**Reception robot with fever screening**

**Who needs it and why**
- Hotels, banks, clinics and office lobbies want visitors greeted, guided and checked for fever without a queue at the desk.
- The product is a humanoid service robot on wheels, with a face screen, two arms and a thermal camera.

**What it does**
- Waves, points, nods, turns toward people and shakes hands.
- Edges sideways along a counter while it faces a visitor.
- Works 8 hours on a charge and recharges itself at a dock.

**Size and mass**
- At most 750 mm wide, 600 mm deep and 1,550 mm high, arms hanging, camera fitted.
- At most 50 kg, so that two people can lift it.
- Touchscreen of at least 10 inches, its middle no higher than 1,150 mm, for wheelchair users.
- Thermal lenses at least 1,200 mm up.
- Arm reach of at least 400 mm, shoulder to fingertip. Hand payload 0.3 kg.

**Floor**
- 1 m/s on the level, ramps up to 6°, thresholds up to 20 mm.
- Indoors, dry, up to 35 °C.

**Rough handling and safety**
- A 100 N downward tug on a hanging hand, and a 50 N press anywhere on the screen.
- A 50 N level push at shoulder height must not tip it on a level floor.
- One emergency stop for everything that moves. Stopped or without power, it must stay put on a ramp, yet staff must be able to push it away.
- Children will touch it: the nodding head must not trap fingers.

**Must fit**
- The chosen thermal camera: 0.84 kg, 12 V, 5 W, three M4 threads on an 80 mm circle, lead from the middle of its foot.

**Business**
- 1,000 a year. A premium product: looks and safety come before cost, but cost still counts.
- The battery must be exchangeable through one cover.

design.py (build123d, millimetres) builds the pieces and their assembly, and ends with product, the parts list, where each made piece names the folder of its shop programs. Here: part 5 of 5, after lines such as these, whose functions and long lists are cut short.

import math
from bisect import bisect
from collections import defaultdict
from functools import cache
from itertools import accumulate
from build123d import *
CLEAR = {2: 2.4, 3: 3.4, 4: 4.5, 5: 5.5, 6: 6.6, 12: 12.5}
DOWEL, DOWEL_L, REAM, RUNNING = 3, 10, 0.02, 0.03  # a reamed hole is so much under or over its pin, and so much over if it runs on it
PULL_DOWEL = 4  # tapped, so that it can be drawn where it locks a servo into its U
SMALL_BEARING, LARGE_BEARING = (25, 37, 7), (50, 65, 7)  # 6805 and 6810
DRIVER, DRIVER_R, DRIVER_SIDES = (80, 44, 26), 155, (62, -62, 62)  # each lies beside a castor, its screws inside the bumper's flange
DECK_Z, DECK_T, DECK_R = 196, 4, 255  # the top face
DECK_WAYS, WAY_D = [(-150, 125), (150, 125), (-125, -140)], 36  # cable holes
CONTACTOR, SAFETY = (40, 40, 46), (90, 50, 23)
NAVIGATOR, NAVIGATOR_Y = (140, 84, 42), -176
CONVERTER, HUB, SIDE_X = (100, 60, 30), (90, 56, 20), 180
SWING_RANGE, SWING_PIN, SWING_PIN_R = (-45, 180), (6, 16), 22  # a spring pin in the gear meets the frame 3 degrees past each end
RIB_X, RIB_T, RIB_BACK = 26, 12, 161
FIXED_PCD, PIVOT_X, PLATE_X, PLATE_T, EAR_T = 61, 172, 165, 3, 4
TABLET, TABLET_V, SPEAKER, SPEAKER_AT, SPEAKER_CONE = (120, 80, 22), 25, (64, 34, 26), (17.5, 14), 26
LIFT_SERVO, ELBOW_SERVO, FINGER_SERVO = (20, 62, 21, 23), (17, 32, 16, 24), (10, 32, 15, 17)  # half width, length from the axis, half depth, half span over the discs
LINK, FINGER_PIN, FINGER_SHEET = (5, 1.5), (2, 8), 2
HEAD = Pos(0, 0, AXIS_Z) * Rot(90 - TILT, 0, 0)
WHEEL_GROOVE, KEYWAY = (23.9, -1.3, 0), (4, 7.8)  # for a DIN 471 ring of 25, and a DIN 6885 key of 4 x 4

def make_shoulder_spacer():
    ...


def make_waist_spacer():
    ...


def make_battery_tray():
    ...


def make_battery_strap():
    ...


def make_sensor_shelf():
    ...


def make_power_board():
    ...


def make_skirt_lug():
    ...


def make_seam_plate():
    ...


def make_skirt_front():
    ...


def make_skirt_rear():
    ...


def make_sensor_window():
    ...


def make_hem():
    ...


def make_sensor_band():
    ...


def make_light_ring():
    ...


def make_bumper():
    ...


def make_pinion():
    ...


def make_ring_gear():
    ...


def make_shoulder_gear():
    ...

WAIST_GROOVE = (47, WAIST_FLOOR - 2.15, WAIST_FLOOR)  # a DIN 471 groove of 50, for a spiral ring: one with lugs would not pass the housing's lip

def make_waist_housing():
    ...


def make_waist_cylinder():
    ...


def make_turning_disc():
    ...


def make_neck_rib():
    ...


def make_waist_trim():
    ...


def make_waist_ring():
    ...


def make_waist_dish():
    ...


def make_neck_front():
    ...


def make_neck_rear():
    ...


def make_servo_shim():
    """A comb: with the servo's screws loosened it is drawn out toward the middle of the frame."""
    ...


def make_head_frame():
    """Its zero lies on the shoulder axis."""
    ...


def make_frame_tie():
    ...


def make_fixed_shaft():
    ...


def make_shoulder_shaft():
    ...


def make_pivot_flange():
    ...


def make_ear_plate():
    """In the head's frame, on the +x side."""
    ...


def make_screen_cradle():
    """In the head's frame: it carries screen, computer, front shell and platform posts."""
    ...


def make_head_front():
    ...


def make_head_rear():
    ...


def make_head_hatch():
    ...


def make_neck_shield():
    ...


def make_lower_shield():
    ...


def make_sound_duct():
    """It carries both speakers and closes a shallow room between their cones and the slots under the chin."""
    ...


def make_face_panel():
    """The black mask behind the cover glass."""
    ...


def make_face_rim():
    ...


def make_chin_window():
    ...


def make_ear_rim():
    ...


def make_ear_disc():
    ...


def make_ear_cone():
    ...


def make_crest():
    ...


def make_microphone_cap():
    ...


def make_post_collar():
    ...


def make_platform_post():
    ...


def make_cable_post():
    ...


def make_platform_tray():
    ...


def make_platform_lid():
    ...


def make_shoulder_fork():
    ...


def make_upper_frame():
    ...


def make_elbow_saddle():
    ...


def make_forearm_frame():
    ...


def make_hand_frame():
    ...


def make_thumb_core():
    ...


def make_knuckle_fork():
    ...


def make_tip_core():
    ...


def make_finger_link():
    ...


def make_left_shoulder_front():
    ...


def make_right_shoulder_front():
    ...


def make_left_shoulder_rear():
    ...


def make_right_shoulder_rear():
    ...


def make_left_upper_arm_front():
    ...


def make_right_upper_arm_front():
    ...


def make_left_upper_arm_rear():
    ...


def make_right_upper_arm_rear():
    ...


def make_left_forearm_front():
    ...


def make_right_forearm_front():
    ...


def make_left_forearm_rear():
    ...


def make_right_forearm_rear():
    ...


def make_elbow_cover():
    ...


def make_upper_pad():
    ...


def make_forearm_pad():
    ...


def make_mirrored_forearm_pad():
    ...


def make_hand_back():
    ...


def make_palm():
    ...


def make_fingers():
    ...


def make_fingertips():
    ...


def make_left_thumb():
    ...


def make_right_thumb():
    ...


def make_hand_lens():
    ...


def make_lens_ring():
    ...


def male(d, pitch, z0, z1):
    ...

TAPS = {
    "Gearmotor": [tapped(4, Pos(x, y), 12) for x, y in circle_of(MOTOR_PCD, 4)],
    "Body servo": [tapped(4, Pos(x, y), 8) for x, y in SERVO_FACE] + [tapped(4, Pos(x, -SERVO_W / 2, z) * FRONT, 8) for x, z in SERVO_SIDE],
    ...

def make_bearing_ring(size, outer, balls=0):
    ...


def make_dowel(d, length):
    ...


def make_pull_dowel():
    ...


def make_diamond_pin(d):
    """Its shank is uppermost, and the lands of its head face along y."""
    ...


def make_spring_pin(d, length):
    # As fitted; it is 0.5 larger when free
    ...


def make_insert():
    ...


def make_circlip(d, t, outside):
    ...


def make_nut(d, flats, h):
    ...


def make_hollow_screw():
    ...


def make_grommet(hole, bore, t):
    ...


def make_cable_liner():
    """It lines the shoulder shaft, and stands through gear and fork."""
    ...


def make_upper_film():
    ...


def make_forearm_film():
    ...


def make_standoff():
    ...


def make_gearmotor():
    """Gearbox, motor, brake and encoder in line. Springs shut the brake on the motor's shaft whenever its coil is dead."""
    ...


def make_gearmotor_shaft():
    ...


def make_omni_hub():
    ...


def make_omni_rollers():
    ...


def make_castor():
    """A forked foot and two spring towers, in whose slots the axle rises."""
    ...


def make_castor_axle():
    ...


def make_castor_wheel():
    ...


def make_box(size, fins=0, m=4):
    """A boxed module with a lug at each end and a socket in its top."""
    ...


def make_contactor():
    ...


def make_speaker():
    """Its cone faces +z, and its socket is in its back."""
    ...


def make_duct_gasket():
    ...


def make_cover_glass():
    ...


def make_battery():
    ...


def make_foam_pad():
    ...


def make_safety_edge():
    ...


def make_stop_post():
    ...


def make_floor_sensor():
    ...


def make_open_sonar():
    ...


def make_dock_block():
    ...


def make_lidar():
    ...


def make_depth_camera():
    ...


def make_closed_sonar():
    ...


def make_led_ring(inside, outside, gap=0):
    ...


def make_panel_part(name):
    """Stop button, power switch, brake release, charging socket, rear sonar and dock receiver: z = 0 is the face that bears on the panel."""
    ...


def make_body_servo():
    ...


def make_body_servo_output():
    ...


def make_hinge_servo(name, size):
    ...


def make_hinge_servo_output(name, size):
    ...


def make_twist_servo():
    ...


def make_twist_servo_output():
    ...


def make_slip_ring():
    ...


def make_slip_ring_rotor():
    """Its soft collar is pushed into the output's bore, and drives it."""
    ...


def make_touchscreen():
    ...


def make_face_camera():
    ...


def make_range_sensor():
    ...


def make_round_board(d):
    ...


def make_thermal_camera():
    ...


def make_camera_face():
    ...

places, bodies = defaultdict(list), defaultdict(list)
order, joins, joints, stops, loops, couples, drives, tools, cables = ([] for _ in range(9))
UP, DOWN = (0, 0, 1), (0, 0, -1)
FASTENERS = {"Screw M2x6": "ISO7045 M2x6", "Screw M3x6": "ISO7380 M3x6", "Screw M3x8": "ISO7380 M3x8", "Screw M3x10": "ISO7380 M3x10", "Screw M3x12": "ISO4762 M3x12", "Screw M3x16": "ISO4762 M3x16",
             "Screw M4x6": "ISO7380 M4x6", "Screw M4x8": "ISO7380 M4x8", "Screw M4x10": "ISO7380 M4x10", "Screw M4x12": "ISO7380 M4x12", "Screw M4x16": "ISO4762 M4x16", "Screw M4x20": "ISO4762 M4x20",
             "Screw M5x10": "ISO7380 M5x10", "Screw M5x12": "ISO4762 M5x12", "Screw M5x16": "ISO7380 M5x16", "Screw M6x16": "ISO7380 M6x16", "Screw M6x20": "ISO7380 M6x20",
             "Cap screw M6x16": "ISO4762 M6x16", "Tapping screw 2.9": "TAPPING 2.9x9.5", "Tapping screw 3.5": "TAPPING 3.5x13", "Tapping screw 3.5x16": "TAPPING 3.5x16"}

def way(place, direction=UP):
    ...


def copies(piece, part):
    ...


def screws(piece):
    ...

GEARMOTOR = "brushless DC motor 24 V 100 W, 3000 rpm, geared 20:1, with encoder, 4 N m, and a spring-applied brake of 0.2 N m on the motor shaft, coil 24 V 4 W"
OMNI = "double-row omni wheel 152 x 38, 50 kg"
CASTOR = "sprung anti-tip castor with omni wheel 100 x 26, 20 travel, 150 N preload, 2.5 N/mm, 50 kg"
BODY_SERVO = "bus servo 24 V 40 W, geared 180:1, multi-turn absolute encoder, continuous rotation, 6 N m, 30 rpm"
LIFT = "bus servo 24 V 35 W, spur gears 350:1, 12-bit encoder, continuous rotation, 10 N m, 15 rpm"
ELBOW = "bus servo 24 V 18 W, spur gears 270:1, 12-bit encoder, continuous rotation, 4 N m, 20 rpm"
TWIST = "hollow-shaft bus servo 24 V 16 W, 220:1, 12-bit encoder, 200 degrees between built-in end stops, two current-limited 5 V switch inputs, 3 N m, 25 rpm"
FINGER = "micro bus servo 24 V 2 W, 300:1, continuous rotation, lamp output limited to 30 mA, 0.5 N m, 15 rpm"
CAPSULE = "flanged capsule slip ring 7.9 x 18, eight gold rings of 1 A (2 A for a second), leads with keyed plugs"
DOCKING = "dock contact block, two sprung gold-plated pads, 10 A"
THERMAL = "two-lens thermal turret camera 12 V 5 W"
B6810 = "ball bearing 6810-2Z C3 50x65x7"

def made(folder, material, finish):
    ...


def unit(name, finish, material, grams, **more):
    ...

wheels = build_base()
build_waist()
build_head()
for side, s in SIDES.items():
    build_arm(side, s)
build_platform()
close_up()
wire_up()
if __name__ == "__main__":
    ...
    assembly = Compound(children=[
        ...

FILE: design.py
        *copies("Skirt lug", make_skirt_lug()),  # Skirt lug
        *copies("Seam plate", make_seam_plate()),  # Seam plate
        *copies("Battery tray", make_battery_tray()),  # Battery tray
        *copies("Battery strap", make_battery_strap()),  # Battery strap
        *copies("Sensor shelf", make_sensor_shelf()),  # Sensor shelf
        *copies("Power board", make_power_board()),  # Power board
        *copies("Bumper", make_bumper()),  # Bumper
        *copies("Hem", make_hem()),  # Hem
        *copies("Sensor band", make_sensor_band()),  # Sensor band
        *copies("Light ring", make_light_ring()),  # Light ring
        *copies("Skirt front", make_skirt_front()),  # Skirt front
        *copies("Skirt rear", make_skirt_rear()),  # Skirt rear
        *copies("Sensor window", make_sensor_window()),  # Sensor window
        *copies("Waist housing", make_waist_housing()),  # Waist housing
        *copies("Waist spacer", make_waist_spacer()),  # Waist spacer
        *copies("Waist cylinder", make_waist_cylinder()),  # Waist cylinder
        *copies("Ring gear", make_ring_gear()),  # Ring gear
        *copies("Pinion", make_pinion()),  # Pinion
        *copies("Turning disc", make_turning_disc()),  # Turning disc
        *copies("Neck rib", make_neck_rib()),  # Neck rib
        *copies("Waist ring", make_waist_ring()),  # Waist ring
        *copies("Waist trim", make_waist_trim()),  # Waist trim
        *copies("Waist dish", make_waist_dish()),  # Waist dish
        *copies("Neck front", make_neck_front()),  # Neck front
        *copies("Neck rear", make_neck_rear()),  # Neck rear
        *copies("Head frame", make_head_frame()),  # Head frame
        *copies("Frame tie", make_frame_tie()),  # Frame tie
        *copies("Servo shim", make_servo_shim()),  # Servo shim
        *copies("Fixed shaft", make_fixed_shaft()),  # Fixed shaft
        *copies("Shoulder spacer", make_shoulder_spacer()),  # Shoulder spacer
        *copies("Shoulder shaft", make_shoulder_shaft()),  # Shoulder shaft
        *copies("Shoulder gear", make_shoulder_gear()),  # Shoulder gear
        *copies("Pivot flange", make_pivot_flange()),  # Pivot flange
        *copies("Ear plate", make_ear_plate()),  # Ear plate
        *copies("Screen cradle", make_screen_cradle()),  # Screen cradle
        *copies("Head front", make_head_front()),  # Head front
        *copies("Head rear", make_head_rear()),  # Head rear
        *copies("Head hatch", make_head_hatch()),  # Head hatch
        *copies("Neck shield", make_neck_shield()),  # Neck shield
        *copies("Lower neck shield", make_lower_shield()),  # Lower neck shield
        *copies("Sound duct", make_sound_duct()),  # Sound duct
        *copies("Face panel", make_face_panel()),  # Face panel
        *copies("Face rim", make_face_rim()),  # Face rim
        *copies("Chin window", make_chin_window()),  # Chin window
        *copies("Ear rim", make_ear_rim()),  # Ear rim
        *copies("Ear disc", make_ear_disc()),  # Ear disc
        *copies("Ear cone", make_ear_cone()),  # Ear cone
        *copies("Crest", make_crest()),  # Crest
        *copies("Microphone cap", make_microphone_cap()),  # Microphone cap
        *copies("Post collar", make_post_collar()),  # Post collar
        *copies("Platform post", make_platform_post()),  # Platform post
        *copies("Cable post", make_cable_post()),  # Cable post
        *copies("Platform tray", make_platform_tray()),  # Platform tray
        *copies("Platform lid", make_platform_lid()),  # Platform lid
        *copies("Shoulder fork", make_shoulder_fork()),  # Shoulder fork
        *copies("Upper arm frame", make_upper_frame()),  # Upper arm frame
        *copies("Elbow saddle", make_elbow_saddle()),  # Elbow saddle
        *copies("Forearm frame", make_forearm_frame()),  # Forearm frame
        *copies("Hand frame", make_hand_frame()),  # Hand frame
        *copies("Knuckle fork", make_knuckle_fork()),  # Knuckle fork
        *copies("Tip core", make_tip_core()),  # Tip core
        *copies("Finger link", make_finger_link()),  # Finger link
        *copies("Thumb core", make_thumb_core()),  # Thumb core
        *copies("Left shoulder front", make_left_shoulder_front()),  # Left shoulder front
        *copies("Left shoulder rear", make_left_shoulder_rear()),  # Left shoulder rear
        *copies("Right shoulder front", make_right_shoulder_front()),  # Right shoulder front
        *copies("Right shoulder rear", make_right_shoulder_rear()),  # Right shoulder rear
        *copies("Left upper arm front", make_left_upper_arm_front()),  # Left upper arm front
        *copies("Left upper arm rear", make_left_upper_arm_rear()),  # Left upper arm rear
        *copies("Right upper arm front", make_right_upper_arm_front()),  # Right upper arm front
        *copies("Right upper arm rear", make_right_upper_arm_rear()),  # Right upper arm rear
        *copies("Left forearm front", make_left_forearm_front()),  # Left forearm front
        *copies("Left forearm rear", make_left_forearm_rear()),  # Left forearm rear
        *copies("Right forearm front", make_right_forearm_front()),  # Right forearm front
        *copies("Right forearm rear", make_right_forearm_rear()),  # Right forearm rear
        *copies("Elbow cover", make_elbow_cover()),  # Elbow cover
        *copies("Upper arm pad", make_upper_pad()),  # Upper arm pad
        *copies("Forearm pad", make_forearm_pad()),  # Forearm pad
        *copies("Mirrored forearm pad", make_mirrored_forearm_pad()),  # Mirrored forearm pad
        *copies("Hand back", make_hand_back()),  # Hand back
        *copies("Palm", make_palm()),  # Palm
        *copies("Fingers", make_fingers()),  # Fingers
        *copies("Fingertips", make_fingertips()),  # Fingertips
        *copies("Left thumb", make_left_thumb()),  # Left thumb
        *copies("Right thumb", make_right_thumb()),  # Right thumb
        *copies("Hand lens", make_hand_lens()),  # Hand lens
        *copies("Lens ring", make_lens_ring()),  # Lens ring
        *copies("Gearmotor", make_gearmotor()),  # Gearmotor
        *copies("Gearmotor output", make_gearmotor_shaft()),  # Gearmotor output
        *copies("Omni wheel hub", make_omni_hub()),  # Omni wheel hub
        *copies("Omni wheel rollers", make_omni_rollers()),  # Omni wheel rollers
        *copies("Castor", make_castor()),  # Castor
        *copies("Castor axle", make_castor_axle()),  # Castor axle
        *copies("Castor wheel", make_castor_wheel()),  # Castor wheel
        *copies("Bearing 6805 inner", make_bearing_ring(SMALL_BEARING, False)),  # Bearing 6805 inner
        *copies("Bearing 6805 outer", make_bearing_ring(SMALL_BEARING, True)),  # Bearing 6805 outer
        *copies("Bearing 6810 inner", make_bearing_ring(LARGE_BEARING, False, 1)),  # Bearing 6810 inner
        *copies("Bearing 6810 outer", make_bearing_ring(LARGE_BEARING, True, 1)),  # Bearing 6810 outer
        *copies("Circlip 25", make_circlip(WHEEL_GROOVE[0], 1.2, 29)),  # Circlip 25
        *copies("Circlip 50", make_circlip(WAIST_GROOVE[0], 2, 54.6)),  # Circlip 50
        *copies("Wheel driver", make_box(DRIVER, 6)),  # Wheel driver
        *copies("Floor sensor", make_floor_sensor()),  # Floor sensor
        *copies("Open sonar", make_open_sonar()),  # Open sonar
        *copies("Closed sonar", make_closed_sonar()),  # Closed sonar
        *copies("Dock contact block", make_dock_block()),  # Dock contact block
        *copies("Battery", make_battery()),  # Battery
        *copies("Standoff", make_standoff()),  # Standoff
        *copies("Navigation computer", make_box(NAVIGATOR, 13)),  # Navigation computer
        *copies("Converter", make_box(CONVERTER, 9)),  # Converter
        *copies("Sensor hub", make_box(HUB)),  # Sensor hub
        *copies("Safety relay", make_box(SAFETY)),  # Safety relay
        *copies("Contactor", make_contactor()),  # Contactor
        *copies("Skirt LED strip", make_led_ring(496, 506)),  # Skirt LED strip
        *copies("Dish LED ring", make_led_ring(124, 148, 2 * RIB_X + RIB_T + 4)),  # Dish LED ring
        *copies("Lidar", make_lidar()),  # Lidar
        *copies("Depth camera", make_depth_camera()),  # Depth camera
        *copies("Stop button", make_panel_part("stop")),  # Stop button
        *copies("Stop button nut", make_nut(22, 28, 4)),  # Stop button nut
        *copies("Power switch", make_panel_part("switch")),  # Power switch
        *copies("Power switch nut", make_nut(19, 25, 4)),  # Power switch nut
        *copies("Brake release", make_panel_part("release")),  # Brake release
        *copies("Brake release nut", make_nut(16, 22, 4)),  # Brake release nut
        *copies("Charging socket", make_panel_part("socket")),  # Charging socket
        *copies("Charging socket nut", make_nut(16, 22, 4)),  # Charging socket nut
        *copies("Rear sonar", make_panel_part("sonar")),  # Rear sonar
        *copies("Rear sonar nut", make_nut(18, 24, 4)),  # Rear sonar nut
        *copies("Dock receiver", make_panel_part("beacon")),  # Dock receiver
        *copies("Dock receiver nut", make_nut(18, 24, 4)),  # Dock receiver nut
        *copies("Deck grommet", make_grommet(WAY_D, 30, DECK_T)),  # Deck grommet
        *copies("Foam pad", make_foam_pad()),  # Foam pad
        *copies("Safety edge", make_safety_edge()),  # Safety edge
        *copies("Stop post", make_stop_post()),  # Stop post
        *copies("Grommet", make_grommet(CLEAR[12], 8, PLATE_T)),  # Grommet
        *copies("Cable liner", make_cable_liner()),  # Cable liner
        *copies("Upper arm touch film", make_upper_film()),  # Upper arm touch film
        *copies("Forearm touch film", make_forearm_film()),  # Forearm touch film
        *copies("Body servo", make_body_servo()),  # Body servo
        *copies("Body servo output", make_body_servo_output()),  # Body servo output
        *copies("Lift servo", make_hinge_servo("Lift servo", LIFT_SERVO)),  # Lift servo
        *copies("Lift servo output", make_hinge_servo_output("Lift servo", LIFT_SERVO)),  # Lift servo output
        *copies("Elbow servo", make_hinge_servo("Elbow servo", ELBOW_SERVO)),  # Elbow servo
        *copies("Elbow servo output", make_hinge_servo_output("Elbow servo", ELBOW_SERVO)),  # Elbow servo output
        *copies("Twist servo", make_twist_servo()),  # Twist servo
        *copies("Twist servo output", make_twist_servo_output()),  # Twist servo output
        *copies("Slip ring", make_slip_ring()),  # Slip ring
        *copies("Slip ring rotor", make_slip_ring_rotor()),  # Slip ring rotor
        *copies("Finger servo", make_hinge_servo("Finger servo", FINGER_SERVO)),  # Finger servo
        *copies("Finger servo output", make_hinge_servo_output("Finger servo", FINGER_SERVO)),  # Finger servo output
        *copies("Touchscreen", make_touchscreen()),  # Touchscreen
        *copies("Screen computer", make_box(TABLET, 11, 3)),  # Screen computer
        *copies("Speaker", make_speaker()),  # Speaker
        *copies("Duct gasket", make_duct_gasket()),  # Duct gasket
        *copies("Cover glass", make_cover_glass()),  # Cover glass
        *copies("Face camera", make_face_camera()),  # Face camera
        *copies("Range sensor", make_range_sensor()),  # Range sensor
        *copies("Microphone array", make_round_board(62)),  # Microphone array
        *copies("Hand LED", make_round_board(40)),  # Hand LED
        *copies("Thermal camera", make_thermal_camera()),  # Thermal camera
        *copies("Thermal camera face", make_camera_face()),  # Thermal camera face
        *copies("Hollow screw", make_hollow_screw()),  # Hollow screw
        *copies("Nut M4", make_nut(4, 7, 3.2)),  # Nut M4
        *copies("Insert", make_insert()),  # Insert
        *copies("Dowel", make_dowel(DOWEL, DOWEL_L)),  # Dowel
        *copies("Pull dowel", make_pull_dowel()),  # Pull dowel
        *copies("Diamond pin", make_diamond_pin(DOWEL)),  # Diamond pin
        *copies("Diamond pull pin", make_diamond_pin(PULL_DOWEL)),  # Diamond pull pin
        *copies("Finger pin", make_dowel(*FINGER_PIN)),  # Finger pin
        *copies("Stop pin", make_spring_pin(*SWING_PIN)),  # Stop pin
        *screws("Screw M2x6"),  # Screw M2x6
        *screws("Screw M3x6"),  # Screw M3x6
        *screws("Screw M3x8"),  # Screw M3x8
        *screws("Screw M3x10"),  # Screw M3x10
        *screws("Screw M3x12"),  # Screw M3x12
        *screws("Screw M3x16"),  # Screw M3x16

        *screws("Screw M4x6"),  # Screw M4x6
        *screws("Screw M4x8"),  # Screw M4x8
        *screws("Screw M4x10"),  # Screw M4x10
        *screws("Screw M4x12"),  # Screw M4x12
        *screws("Screw M4x16"),  # Screw M4x16
        *screws("Screw M4x20"),  # Screw M4x20
        *screws("Screw M5x10"),  # Screw M5x10
        *screws("Screw M5x12"),  # Screw M5x12
        *screws("Screw M5x16"),  # Screw M5x16
        *screws("Screw M6x16"),  # Screw M6x16
        *screws("Screw M6x20"),  # Screw M6x20
        *screws("Cap screw M6x16"),  # Cap screw M6x16
        *screws("Tapping screw 2.9"),  # Tapping screw 2.9
        *screws("Tapping screw 3.5"),  # Tapping screw 3.5
        *screws("Tapping screw 3.5x16"),  # Tapping screw 3.5x16
    ])

    pieces = {
        "Chassis plate": made("chassis_plate", "mild steel S235", "zinc steel"),
        "Wheel bracket": made("wheel_bracket", "mild steel S235", "zinc steel"),
        "Wheel housing": made("wheel_housing", "aluminium 6061-T6", "aluminium"),
        "Wheel shaft": made("wheel_shaft", "steel C45", "blackened steel"),
        "Wheel spacer": made("wheel_spacer", "aluminium 6061-T6", "aluminium"),
        "Low post": made("low_post", "aluminium 6061-T6", "aluminium"),
        "High post": made("high_post", "aluminium 6061-T6", "aluminium"),
        "Main deck": made("main_deck", "aluminium 5052-H32", "aluminium"),
        "Top deck": made("top_deck", "aluminium 5052-H32", "aluminium"),
        "Skirt lug": made("skirt_lug", "aluminium 5052-H32", "aluminium"),
        "Seam plate": made("seam_plate", "aluminium 5052-H32", "aluminium"),
        "Battery tray": made("battery_tray", "aluminium 5052-H32", "aluminium"),
        "Battery strap": made("battery_strap", "aluminium 5052-H32", "aluminium"),
        "Sensor shelf": made("sensor_shelf", "aluminium 5052-H32", "black paint"),
        "Power board": made("power_board", "FR4", "green plastic"),
        "Bumper": made("bumper", "PC-ABS", "black plastic"),
        "Hem": made("hem", "PC-ABS", "white plastic"),
        "Sensor band": made("sensor_band", "ABS", "#a2a4a6 paint"),
        "Light ring": made("light_ring", "PC", "#b4a8ff plastic"),
        "Skirt front": made("skirt_front", "PC-ABS", "white plastic"),
        "Skirt rear": made("skirt_rear", "PC-ABS", "white plastic"),
        "Sensor window": made("sensor_window", "PC", "black plastic"),
        "Waist housing": made("waist_housing", "aluminium 6061-T6", "aluminium"),
        "Waist spacer": made("waist_spacer", "aluminium 6061-T6", "aluminium"),
        "Waist cylinder": made("waist_cylinder", "aluminium 6061-T6", "aluminium"),
        "Ring gear": made("ring_gear", "steel C45", "blackened steel"),
        "Pinion": made("pinion", "steel C45", "blackened steel"),
        "Turning disc": made("turning_disc", "aluminium 5052-H32", "aluminium"),
        "Neck rib": made("neck_rib", "aluminium 6061-T6", "aluminium"),
        "Waist ring": made("waist_ring", "PC-ABS", "white plastic"),
        "Waist trim": made("waist_trim", "ABS", "#b4b4b0 paint"),
        "Waist dish": made("waist_dish", "PC", "#aca2ff plastic"),
        "Neck front": made("neck_front", "PC-ABS", "white plastic"),
        "Neck rear": made("neck_rear", "PC-ABS", "white plastic"),
        "Head frame": made("head_frame", "aluminium 5052-H32", "aluminium"),
        "Frame tie": made("frame_tie", "aluminium 6061-T6", "aluminium"),
        "Servo shim": made("servo_shim", "stainless steel 304", "stainless steel"),
        "Fixed shaft": made("fixed_shaft", "aluminium 6061-T6", "aluminium"),
        "Shoulder spacer": made("shoulder_spacer", "aluminium 6061-T6", "aluminium"),
        "Shoulder shaft": made("shoulder_shaft", "steel C45", "blackened steel"),
        "Shoulder gear": made("shoulder_gear", "steel C45", "blackened steel"),
        "Pivot flange": made("pivot_flange", "aluminium 6061-T6", "aluminium"),
        "Ear plate": made("ear_plate", "aluminium 5052-H32", "aluminium"),
        "Screen cradle": made("screen_cradle", "aluminium 5052-H32", "aluminium"),
        "Head front": made("head_front", "PC-ABS", "white plastic"),
        "Head rear": made("head_rear", "PC-ABS", "white plastic"),
        "Head hatch": made("head_hatch", "PC-ABS", "white plastic"),
        "Neck shield": made("neck_shield", "PC-ABS", "white plastic"),
        "Lower neck shield": made("lower_neck_shield", "PC-ABS", "white plastic"),
        "Sound duct": made("sound_duct", "ABS", "black plastic"),
        "Face panel": made("face_panel", "acrylic", "black plastic"),
        "Face rim": made("face_rim", "ABS", "#b4b4b0 paint"),
        "Chin window": made("chin_window", "PC", "black plastic"),
        "Ear rim": made("ear_rim", "ABS", "#b4b4b0 paint"),
        "Ear disc": made("ear_disc", "ABS", "black plastic"),
        "Ear cone": made("ear_cone", "PC-ABS", "white plastic"),
        "Crest": made("crest", "PC-ABS", "white plastic"),
        "Microphone cap": made("microphone_cap", "ABS", "#58585a plastic"),
        "Post collar": made("post_collar", "ABS", "white plastic"),
        "Platform post": made("platform_post", "stainless steel 303", "stainless steel"),
        "Cable post": made("cable_post", "stainless steel 303", "stainless steel"),
        "Platform tray": made("platform_tray", "ABS", "black plastic"),
        "Platform lid": made("platform_lid", "ABS", "white plastic"),
        "Shoulder fork": made("shoulder_fork", "structural steel S355", "zinc steel"),
        "Upper arm frame": made("upper_arm_frame", "aluminium 5052-H32", "aluminium"),
        "Elbow saddle": made("elbow_saddle", "aluminium 5052-H32", "aluminium"),
        "Forearm frame": made("forearm_frame", "aluminium 5052-H32", "aluminium"),
        "Hand frame": made("hand_frame", "aluminium 5052-H32", "aluminium"),
        "Knuckle fork": made("knuckle_fork", "stainless steel 304", "stainless steel"),
        "Tip core": made("tip_core", "stainless steel 304", "stainless steel"),
        "Finger link": made("finger_link", "stainless steel 304", "stainless steel"),
        "Thumb core": made("thumb_core", "structural steel S355", "zinc steel"),
        "Left shoulder front": made("left_shoulder_front", "PC-ABS", "white plastic"),
        "Left shoulder rear": made("left_shoulder_rear", "PC-ABS", "white plastic"),
        "Right shoulder front": made("right_shoulder_front", "PC-ABS", "white plastic"),
        "Right shoulder rear": made("right_shoulder_rear", "PC-ABS", "white plastic"),
        "Left upper arm front": made("left_upper_arm_front", "PC-ABS", "white plastic"),
        "Left upper arm rear": made("left_upper_arm_rear", "PC-ABS", "white plastic"),
        "Right upper arm front": made("right_upper_arm_front", "PC-ABS", "white plastic"),
        "Right upper arm rear": made("right_upper_arm_rear", "PC-ABS", "white plastic"),
        "Left forearm front": made("left_forearm_front", "PC-ABS", "white plastic"),
        "Left forearm rear": made("left_forearm_rear", "PC-ABS", "white plastic"),
        "Right forearm front": made("right_forearm_front", "PC-ABS", "white plastic"),
        "Right forearm rear": made("right_forearm_rear", "PC-ABS", "white plastic"),
        "Elbow cover": made("elbow_cover", "PC-ABS", "white plastic"),
        "Upper arm pad": made("upper_arm_pad", "rubber EPDM", "#e8e8e6 plastic"),
        "Forearm pad": made("forearm_pad", "rubber EPDM", "#e2e2e0 plastic"),
        "Mirrored forearm pad": made("mirrored_forearm_pad", "rubber EPDM", "#e2e2e0 plastic"),
        "Hand back": made("hand_back", "PC-ABS", "white plastic"),
        "Palm": made("palm", "PC-ABS", "white plastic"),
        "Fingers": made("fingers", "rubber EPDM", "#ecece8 plastic"),
        "Fingertips": made("fingertips", "rubber EPDM", "#ecece8 plastic"),
        "Left thumb": made("left_thumb", "rubber EPDM", "#ecece8 plastic"),
        "Right thumb": made("right_thumb", "rubber EPDM", "#ecece8 plastic"),
        "Hand lens": made("hand_lens", "PC", "#b9b0ff plastic"),
        "Lens ring": made("lens_ring", "ABS", "#b4b4b0 paint"),
        "Gearmotor": unit(GEARMOTOR, "black paint", "steel", 1420),
        "Gearmotor output": unit(GEARMOTOR, "steel", "steel", 45),
        "Omni wheel hub": unit(OMNI, "aluminium", "aluminium", 620),
        "Omni wheel rollers": unit(OMNI, "black rubber", "rubber", 95),
        "Castor": unit(CASTOR, "aluminium", "aluminium", 210),
        "Castor axle": unit(CASTOR, "steel", "steel", 55),
        "Castor wheel": unit(CASTOR, "black plastic", "PA6", 170),
        "Bearing 6805 inner": {"bought": "BEARING 6805"},
        "Bearing 6805 outer": {"bought": "BEARING 6805"},
        "Bearing 6810 inner": unit(B6810, "steel", "steel", 20),
        "Bearing 6810 outer": unit(B6810, "steel", "steel", 32),
        "Circlip 25": unit("circlip DIN 471 25x1.2", "blackened steel", "spring steel", 2, flexible=True),
        "Circlip 50": unit("spiral circlip 50x2 without lugs, two turns of flat wire, for a DIN 471 groove", "blackened steel", "spring steel", 9, flexible=True),
        "Wheel driver": unit("brushless motor driver 24 V 10 A, CAN, with ramped stop input, 1 A brake output with holding at half voltage and coil suppressor, and brake release input", "black paint", "aluminium", 140),
        "Floor sensor": unit("infrared time-of-flight sensor, 8 x 8 zones over 60 degrees, 12 V, CAN", "#6c6e70 plastic", "ABS", 22),
        "Open sonar": unit("open ultrasonic sensor 12 V", "#77797b plastic", "ABS", 25),
        "Closed sonar": unit("closed ultrasonic sensor 12 V", "#2a2a2c plastic", "ABS", 22),
        "Dock contact block": unit(DOCKING, "black plastic", "PA6", 110),
        "Battery": unit("LiFePO4 battery pack 25.6 V 25 Ah with protection board, thermistor and CAN fuel gauge", "#24488c plastic", "ABS", 7000),
        "Standoff": {"bought": "STANDOFF M3x12"},
        "Navigation computer": unit("fanless navigation computer 12 V 15 W with inertial unit", "aluminium", "aluminium", 620),
        "Converter": unit("DC-DC converter 24 V to 12 V 10 A", "aluminium", "aluminium", 290),
        "Sensor hub": unit("CAN sensor and LED module 12 V 2 W with compass", "#2a2a2c plastic", "ABS", 90),
        "Safety relay": unit("two-channel emergency stop relay 24 V 3 W with an input for an 8.2 kilohm safety edge, three instant contacts and two delayed by 1 s, 6 A, with feedback loop", "#d8b020 plastic", "PA6", 150),
        "Contactor": unit("sealed DC contactor 100 A at 48 V, coil 24 V 2 W with suppressor, mirror contact", "black plastic", "PBT", 190),
        "Skirt LED strip": unit("RGB LED strip 12 V 4 W", "white plastic", "PET", 25),
        "Dish LED ring": unit("open RGB LED ring 12 V 2 W", "white plastic", "FR4", 18),
        "Lidar": unit("360 degree lidar 25 m, 12 V 3 W", "black plastic", "ABS", 190),
        "Depth camera": unit("colour and depth camera, USB 5 V 2 W", "#2a2a2c plastic", "ABS", 70),
        "Stop button": unit("latching emergency stop button 22 mm, two normally closed contacts, 24 V 3 A", "#c0281e plastic", "PA6", 35, threads=male(22, 1, 0, -14)),
        "Stop button nut": unit("panel nut M22x1", "black plastic", "PA6", 2, threads=[male(22, 1, 4, 0)[0] | {"male": False}]),
        "Power switch": unit("latching push switch 19 mm, 24 V 5 A", "stainless steel", "stainless steel", 22, threads=male(19, 1, 0, -14)),
        "Power switch nut": unit("panel nut M19x1", "steel", "brass", 6, threads=[male(19, 1, 4, 0)[0] | {"male": False}]),
        "Brake release": unit("momentary push button 16 mm, normally open, 24 V 3 A", "#d8b020 plastic", "PA6", 10, threads=male(16, 1, 0, -14)),
        "Brake release nut": unit("panel nut M16x1", "steel", "brass", 5, threads=[male(16, 1, 4, 0)[0] | {"male": False}]),
        "Charging socket": unit("keyed charging socket GX16, 3 poles, 7 A", "stainless steel", "zinc", 14, threads=male(16, 1, 0, -14)),
        "Charging socket nut": unit("panel nut M16x1", "steel", "brass", 5, threads=[male(16, 1, 4, 0)[0] | {"male": False}]),
        "Rear sonar": unit("closed ultrasonic sensor M18, 12 V", "white plastic", "PBT", 20, threads=male(18, 1, 0, -14)),
        "Rear sonar nut": unit("panel nut M18x1", "black plastic", "PA6", 2, threads=[male(18, 1, 4, 0)[0] | {"male": False}]),
        "Dock receiver": unit("infrared homing receiver M18 with left and right eyes, 12 V", "black plastic", "PC", 14, threads=male(18, 1, 0, -14)),
        "Dock receiver nut": unit("brass panel nut M18x1", "steel", "brass", 5, threads=[male(18, 1, 4, 0)[0] | {"male": False}]),
        "Deck grommet": unit("rubber grommet 36 x 4, bore 30", "black rubber", "rubber", 3),
        "Foam pad": unit("self-adhesive foam pad 50 x 25 x 5", "black rubber", "foam", 1),
        "Safety edge": unit("pressure-sensitive safety edge 40 x 23, self-adhesive, joined to a ring of 548 outside, 8.2 kilohm", "black rubber", "rubber", 600),
        "Stop post": unit("hexagon steel post 7 x 20 with M4 stud", "zinc steel", "steel", 7, threads=male(4, 0.7, 0, -6)),
        "Grommet": unit("rubber grommet 12.5 x 3, bore 8", "black rubber", "rubber", 1),
        "Cable liner": unit("PVC sleeve 12 x 10, 99 long", "white plastic", "PVC", 4),
        "Upper arm touch film": unit("self-adhesive touch film 66 x 17 with its own capacitive controller, two-wire 5 V", "white plastic", "PET", 2),
        "Forearm touch film": unit("self-adhesive touch film 89 x 48 with its own capacitive controller, two-wire 5 V", "white plastic", "PET", 3),
        "Body servo": unit(BODY_SERVO, "black paint", "aluminium", 400),
        "Body servo output": unit(BODY_SERVO, "steel", "steel", 60),
        "Lift servo": unit(LIFT, "black paint", "aluminium", 340),
        "Lift servo output": unit(LIFT, "steel", "steel", 60),
        "Elbow servo": unit(ELBOW, "black paint", "aluminium", 125),
        "Elbow servo output": unit(ELBOW, "steel", "steel", 55),
        "Twist servo": unit(TWIST, "black paint", "aluminium", 130),
        "Twist servo output": unit(TWIST, "steel", "steel", 35),
        "Slip ring": unit(CAPSULE, "black plastic", "PBT", 4),
        "Slip ring rotor": unit(CAPSULE, "black rubber", "rubber", 2),
        "Finger servo": unit(FINGER, "black plastic", "ABS", 40),
        "Finger servo output": unit(FINGER, "aluminium", "aluminium", 7),
        "Touchscreen": unit("11.6 inch touchscreen 1920 x 1080, 12 V 6 W", "#2f7fd8 plastic", "glass", 620),
        "Screen computer": unit("Android computer 12 V 8 W with wireless LAN and audio amplifier", "aluminium", "aluminium", 280),
        "Speaker": unit("boxed speaker 4 ohm 5 W with a foam seal round its cone", "black plastic", "ABS", 70),
        "Duct gasket": unit("double-sided closed-cell foam tape 88 x 92 x 1.5, its liner left on behind the head's seam", "black rubber", "foam", 1),
        "Cover glass": unit("chemically strengthened cover glass 319 x 1.1, ground edge, with optically clear adhesive film", "clear", "glass", 220),
        "Face camera": unit("13 megapixel camera module, USB 5 V 1 W", "#2a2a2c plastic", "ABS", 5),
        "Range sensor": unit("infrared time-of-flight sensor 5 V", "#2a2a2c plastic", "ABS", 4),
        "Microphone array": unit("six-microphone array, USB 5 V", "green plastic", "FR4", 10),
        "Hand LED": unit("blue LED disc 24 V 0.5 W", "white plastic", "FR4", 4),
        "Thermal camera": unit(THERMAL, "white plastic", "aluminium", 820),
        "Thermal camera face": unit(THERMAL, "black plastic", "glass", 20),
        "Hollow screw": unit("hollow socket screw M12x1x16, 8 hexagon through", "steel", "steel", 12, threads=male(12, 1, 0, -16)),
        "Nut M4": {"bought": "ISO4032 M4"},
        "Insert": {"bought": "INSERT M4x4"},
        "Dowel": {"bought": "ISO2338 3x10"},
        "Pull dowel": unit("hardened dowel pin with M2.5 pull thread and air flat, DIN 7979 D 4x10", "steel", "steel", 0.8),
        "Diamond pin": unit("hardened diamond locating pin 3x10, press-fit shank 3.03 x 4, head 2.98", "steel", "steel", 0.5),
        "Diamond pull pin": unit("hardened diamond locating pin 4x10, press-fit shank 4.04 x 3 with M2.5 pull thread, head 3.98", "steel", "steel", 0.7),
        "Finger pin": {"bought": "ISO2338 2x8"},
        "Stop pin": unit("slotted spring pin ISO 8752 6x16", "blackened steel", "spring steel", 2.2),
        **{name: {"bought": size} for name, size in FASTENERS.items()},
    }
    for name, found in TAPS.items():
        pieces[name]["threads"] = [line for hole, line in found]

    rest = {drive["joint"]: 0 for drive in drives if drive["joint"] != "wheel 1"} | {"roll": 0}
    wave = rest | {"waist": -20, "nod": -10, "right swing": 150, "right lift": 20, "right twist": 20, "right elbow": 55, "right wrist": 60, "roll": 300, "wheel 2": -113, "wheel 3": -113}
    greet = {"waist": 30, "nod": 10, "right swing": 55, "right lift": 10, "right elbow": 80, "right wrist": 0, "left swing": 35, "left lift": 65, "left twist": 60, "left elbow": 30, "left wrist": -60, "left fingers": 55}
    product = {
        "name": "Cruzr reception robot with fever-screening camera",
        "yearly": 1000,
        "pieces": pieces,
        "bodies": bodies,
        "joins": joins,
        "joints": joints,
        "stops": stops,
        "loops": loops,
        "couples": couples,
        "drives": drives,
        "tools": tools,
        "rolls": {"along": [1, 0, 0], "wheels": wheels[:1]},
        # Rails. The battery gives 25.6 V and 30 A (55 A for 10 s) to the power board, and its charge and current on CAN; dock and charging socket feed it with 5 A, each through a 7 A fuse and a diode.
        #   Wheels: 25.6 V, 12 A (24 A for a second). Servos: 25.6 V, 13 A (26 A). Each of the two rails runs through two 100 A contactors in series and then a soft start, which charges its capacitors at 2 V/ms.
        #     No motor current bypasses the contactors. Each of the seven branches has its own fuse, plug (13 A contacts) and cable with CAN:
        #     each wheel 4 A (8 A), fuse 7.5 A, 1 mm2, to its driver, and from there one cable to motor and encoder and one, 2 x 0.5 mm2, from its brake output to the brake; waist 1.6 A (3.2 A), fuse 3 A, 0.5 mm2; nod and both swings 4.7 A (9.4 A), fuse 7.5 A, 1 mm2;
        #     each arm 3.4 A (6.8 A), fuse 5 A, 0.5 mm2 through the shoulder shaft to the lift servo, then 0.34 mm2 to the twist and through its slip ring (1.4 A, 2.8 A; three rings a pole) to the elbow,
        #     and from the elbow to the wrist and through its slip ring to the fingers. Each servo has its own driver and encoder. The thin leads to hand LED and touch films hang on current-limited outputs.
        #   Logic: 25.6 V, 3.5 A, 5 A fuse and the power switch, to the converter and the safety relay; 0.5 A more for the brake release. 12 V, 10 A from the converter: one cable each to navigation computer, sensor hub and screen computer.
        # Stop. The button's two contacts and the soft edge round the bumper go to the safety relay. Its instant contacts open both servo contactors, so that waist, head, arms and fingers are dead within 50 ms, and drop RUN.
        #   The computer reads RUN, and as ENABLE it makes the wheel drivers ramp down in 0.67 s (1.5 m/s2 from 1 m/s); 1 s later the delayed contacts open both wheel contactors.
        #   It restarts only from the power switch, and only if all four mirror contacts have opened. The charger's plug grounds ENABLE through its third pole, live or not.
        # Brakes. Each wheel has one that springs shut, 4 N m at the wheel, and holds the robot on 6 degrees. Its driver lifts it from the wheels' rail (24 V 0.17 A for 0.2 s, then 12 V 1 W) only while ENABLE is high.
        #   The brakes shut at the end of the stop ramp, and at once when that rail goes dead. The drivers then leave the motors open, so that only the brakes slow it, at 2.2 m/s2 at most.
        #   The brake release on the back lifts them for pushing, only while it is held. It takes the battery from the fused side of the power switch, 0.5 mm2, to each driver's release input, which feeds only the coil and blocks driving.
        #   No other axis has a brake: unpowered, the arms sink against their gears' drag.
        #   Standing with its brakes lifted, the drivers hold with 30 N more than the slope needs and then give way, so that a harder push rolls it.
        # Inputs. Navigation computer: lidar, depth camera, RUN, the voltages of wheel rail and dock contacts, CAN to drives, battery and sensor hub, LAN to the screen computer.
        #   Sensor hub: three closed sonars, dock receiver, both LED rings, and two chains with the five open sonars and six floor sensors, whose upper zones also see legs at the sides and the back.
        #   Screen computer: touchscreen, face camera, microphones, range sensor, speakers and, through the hollow post, the thermal camera. Twist and wrist servos: the three touch films of each arm. There is no fan.
        "cables": cables,
        "order": order,
        "spec": {"size": [650, 548, 1401], "grams": 54000, "volts": 25.6, "watts": 78, "run_hours": 8,
                 "loads": [{"on": "Palm-1", "newtons": 100, "way": list(DOWN)}, {"on": "Touchscreen-1", "newtons": 50, "way": way(HEAD, DOWN)}]},  # a tug at the hand, and a hard press on the screen
        "show": [
            {"move": wave, "seconds": 1.7},
            {"move": wave | {"right elbow": 15, "right fingers": 70}, "seconds": 0.6},
            {"move": wave, "seconds": 0.6},
            {"move": wave | greet, "seconds": 1.7},
            {"move": rest, "seconds": 1.6},
        ],
    }
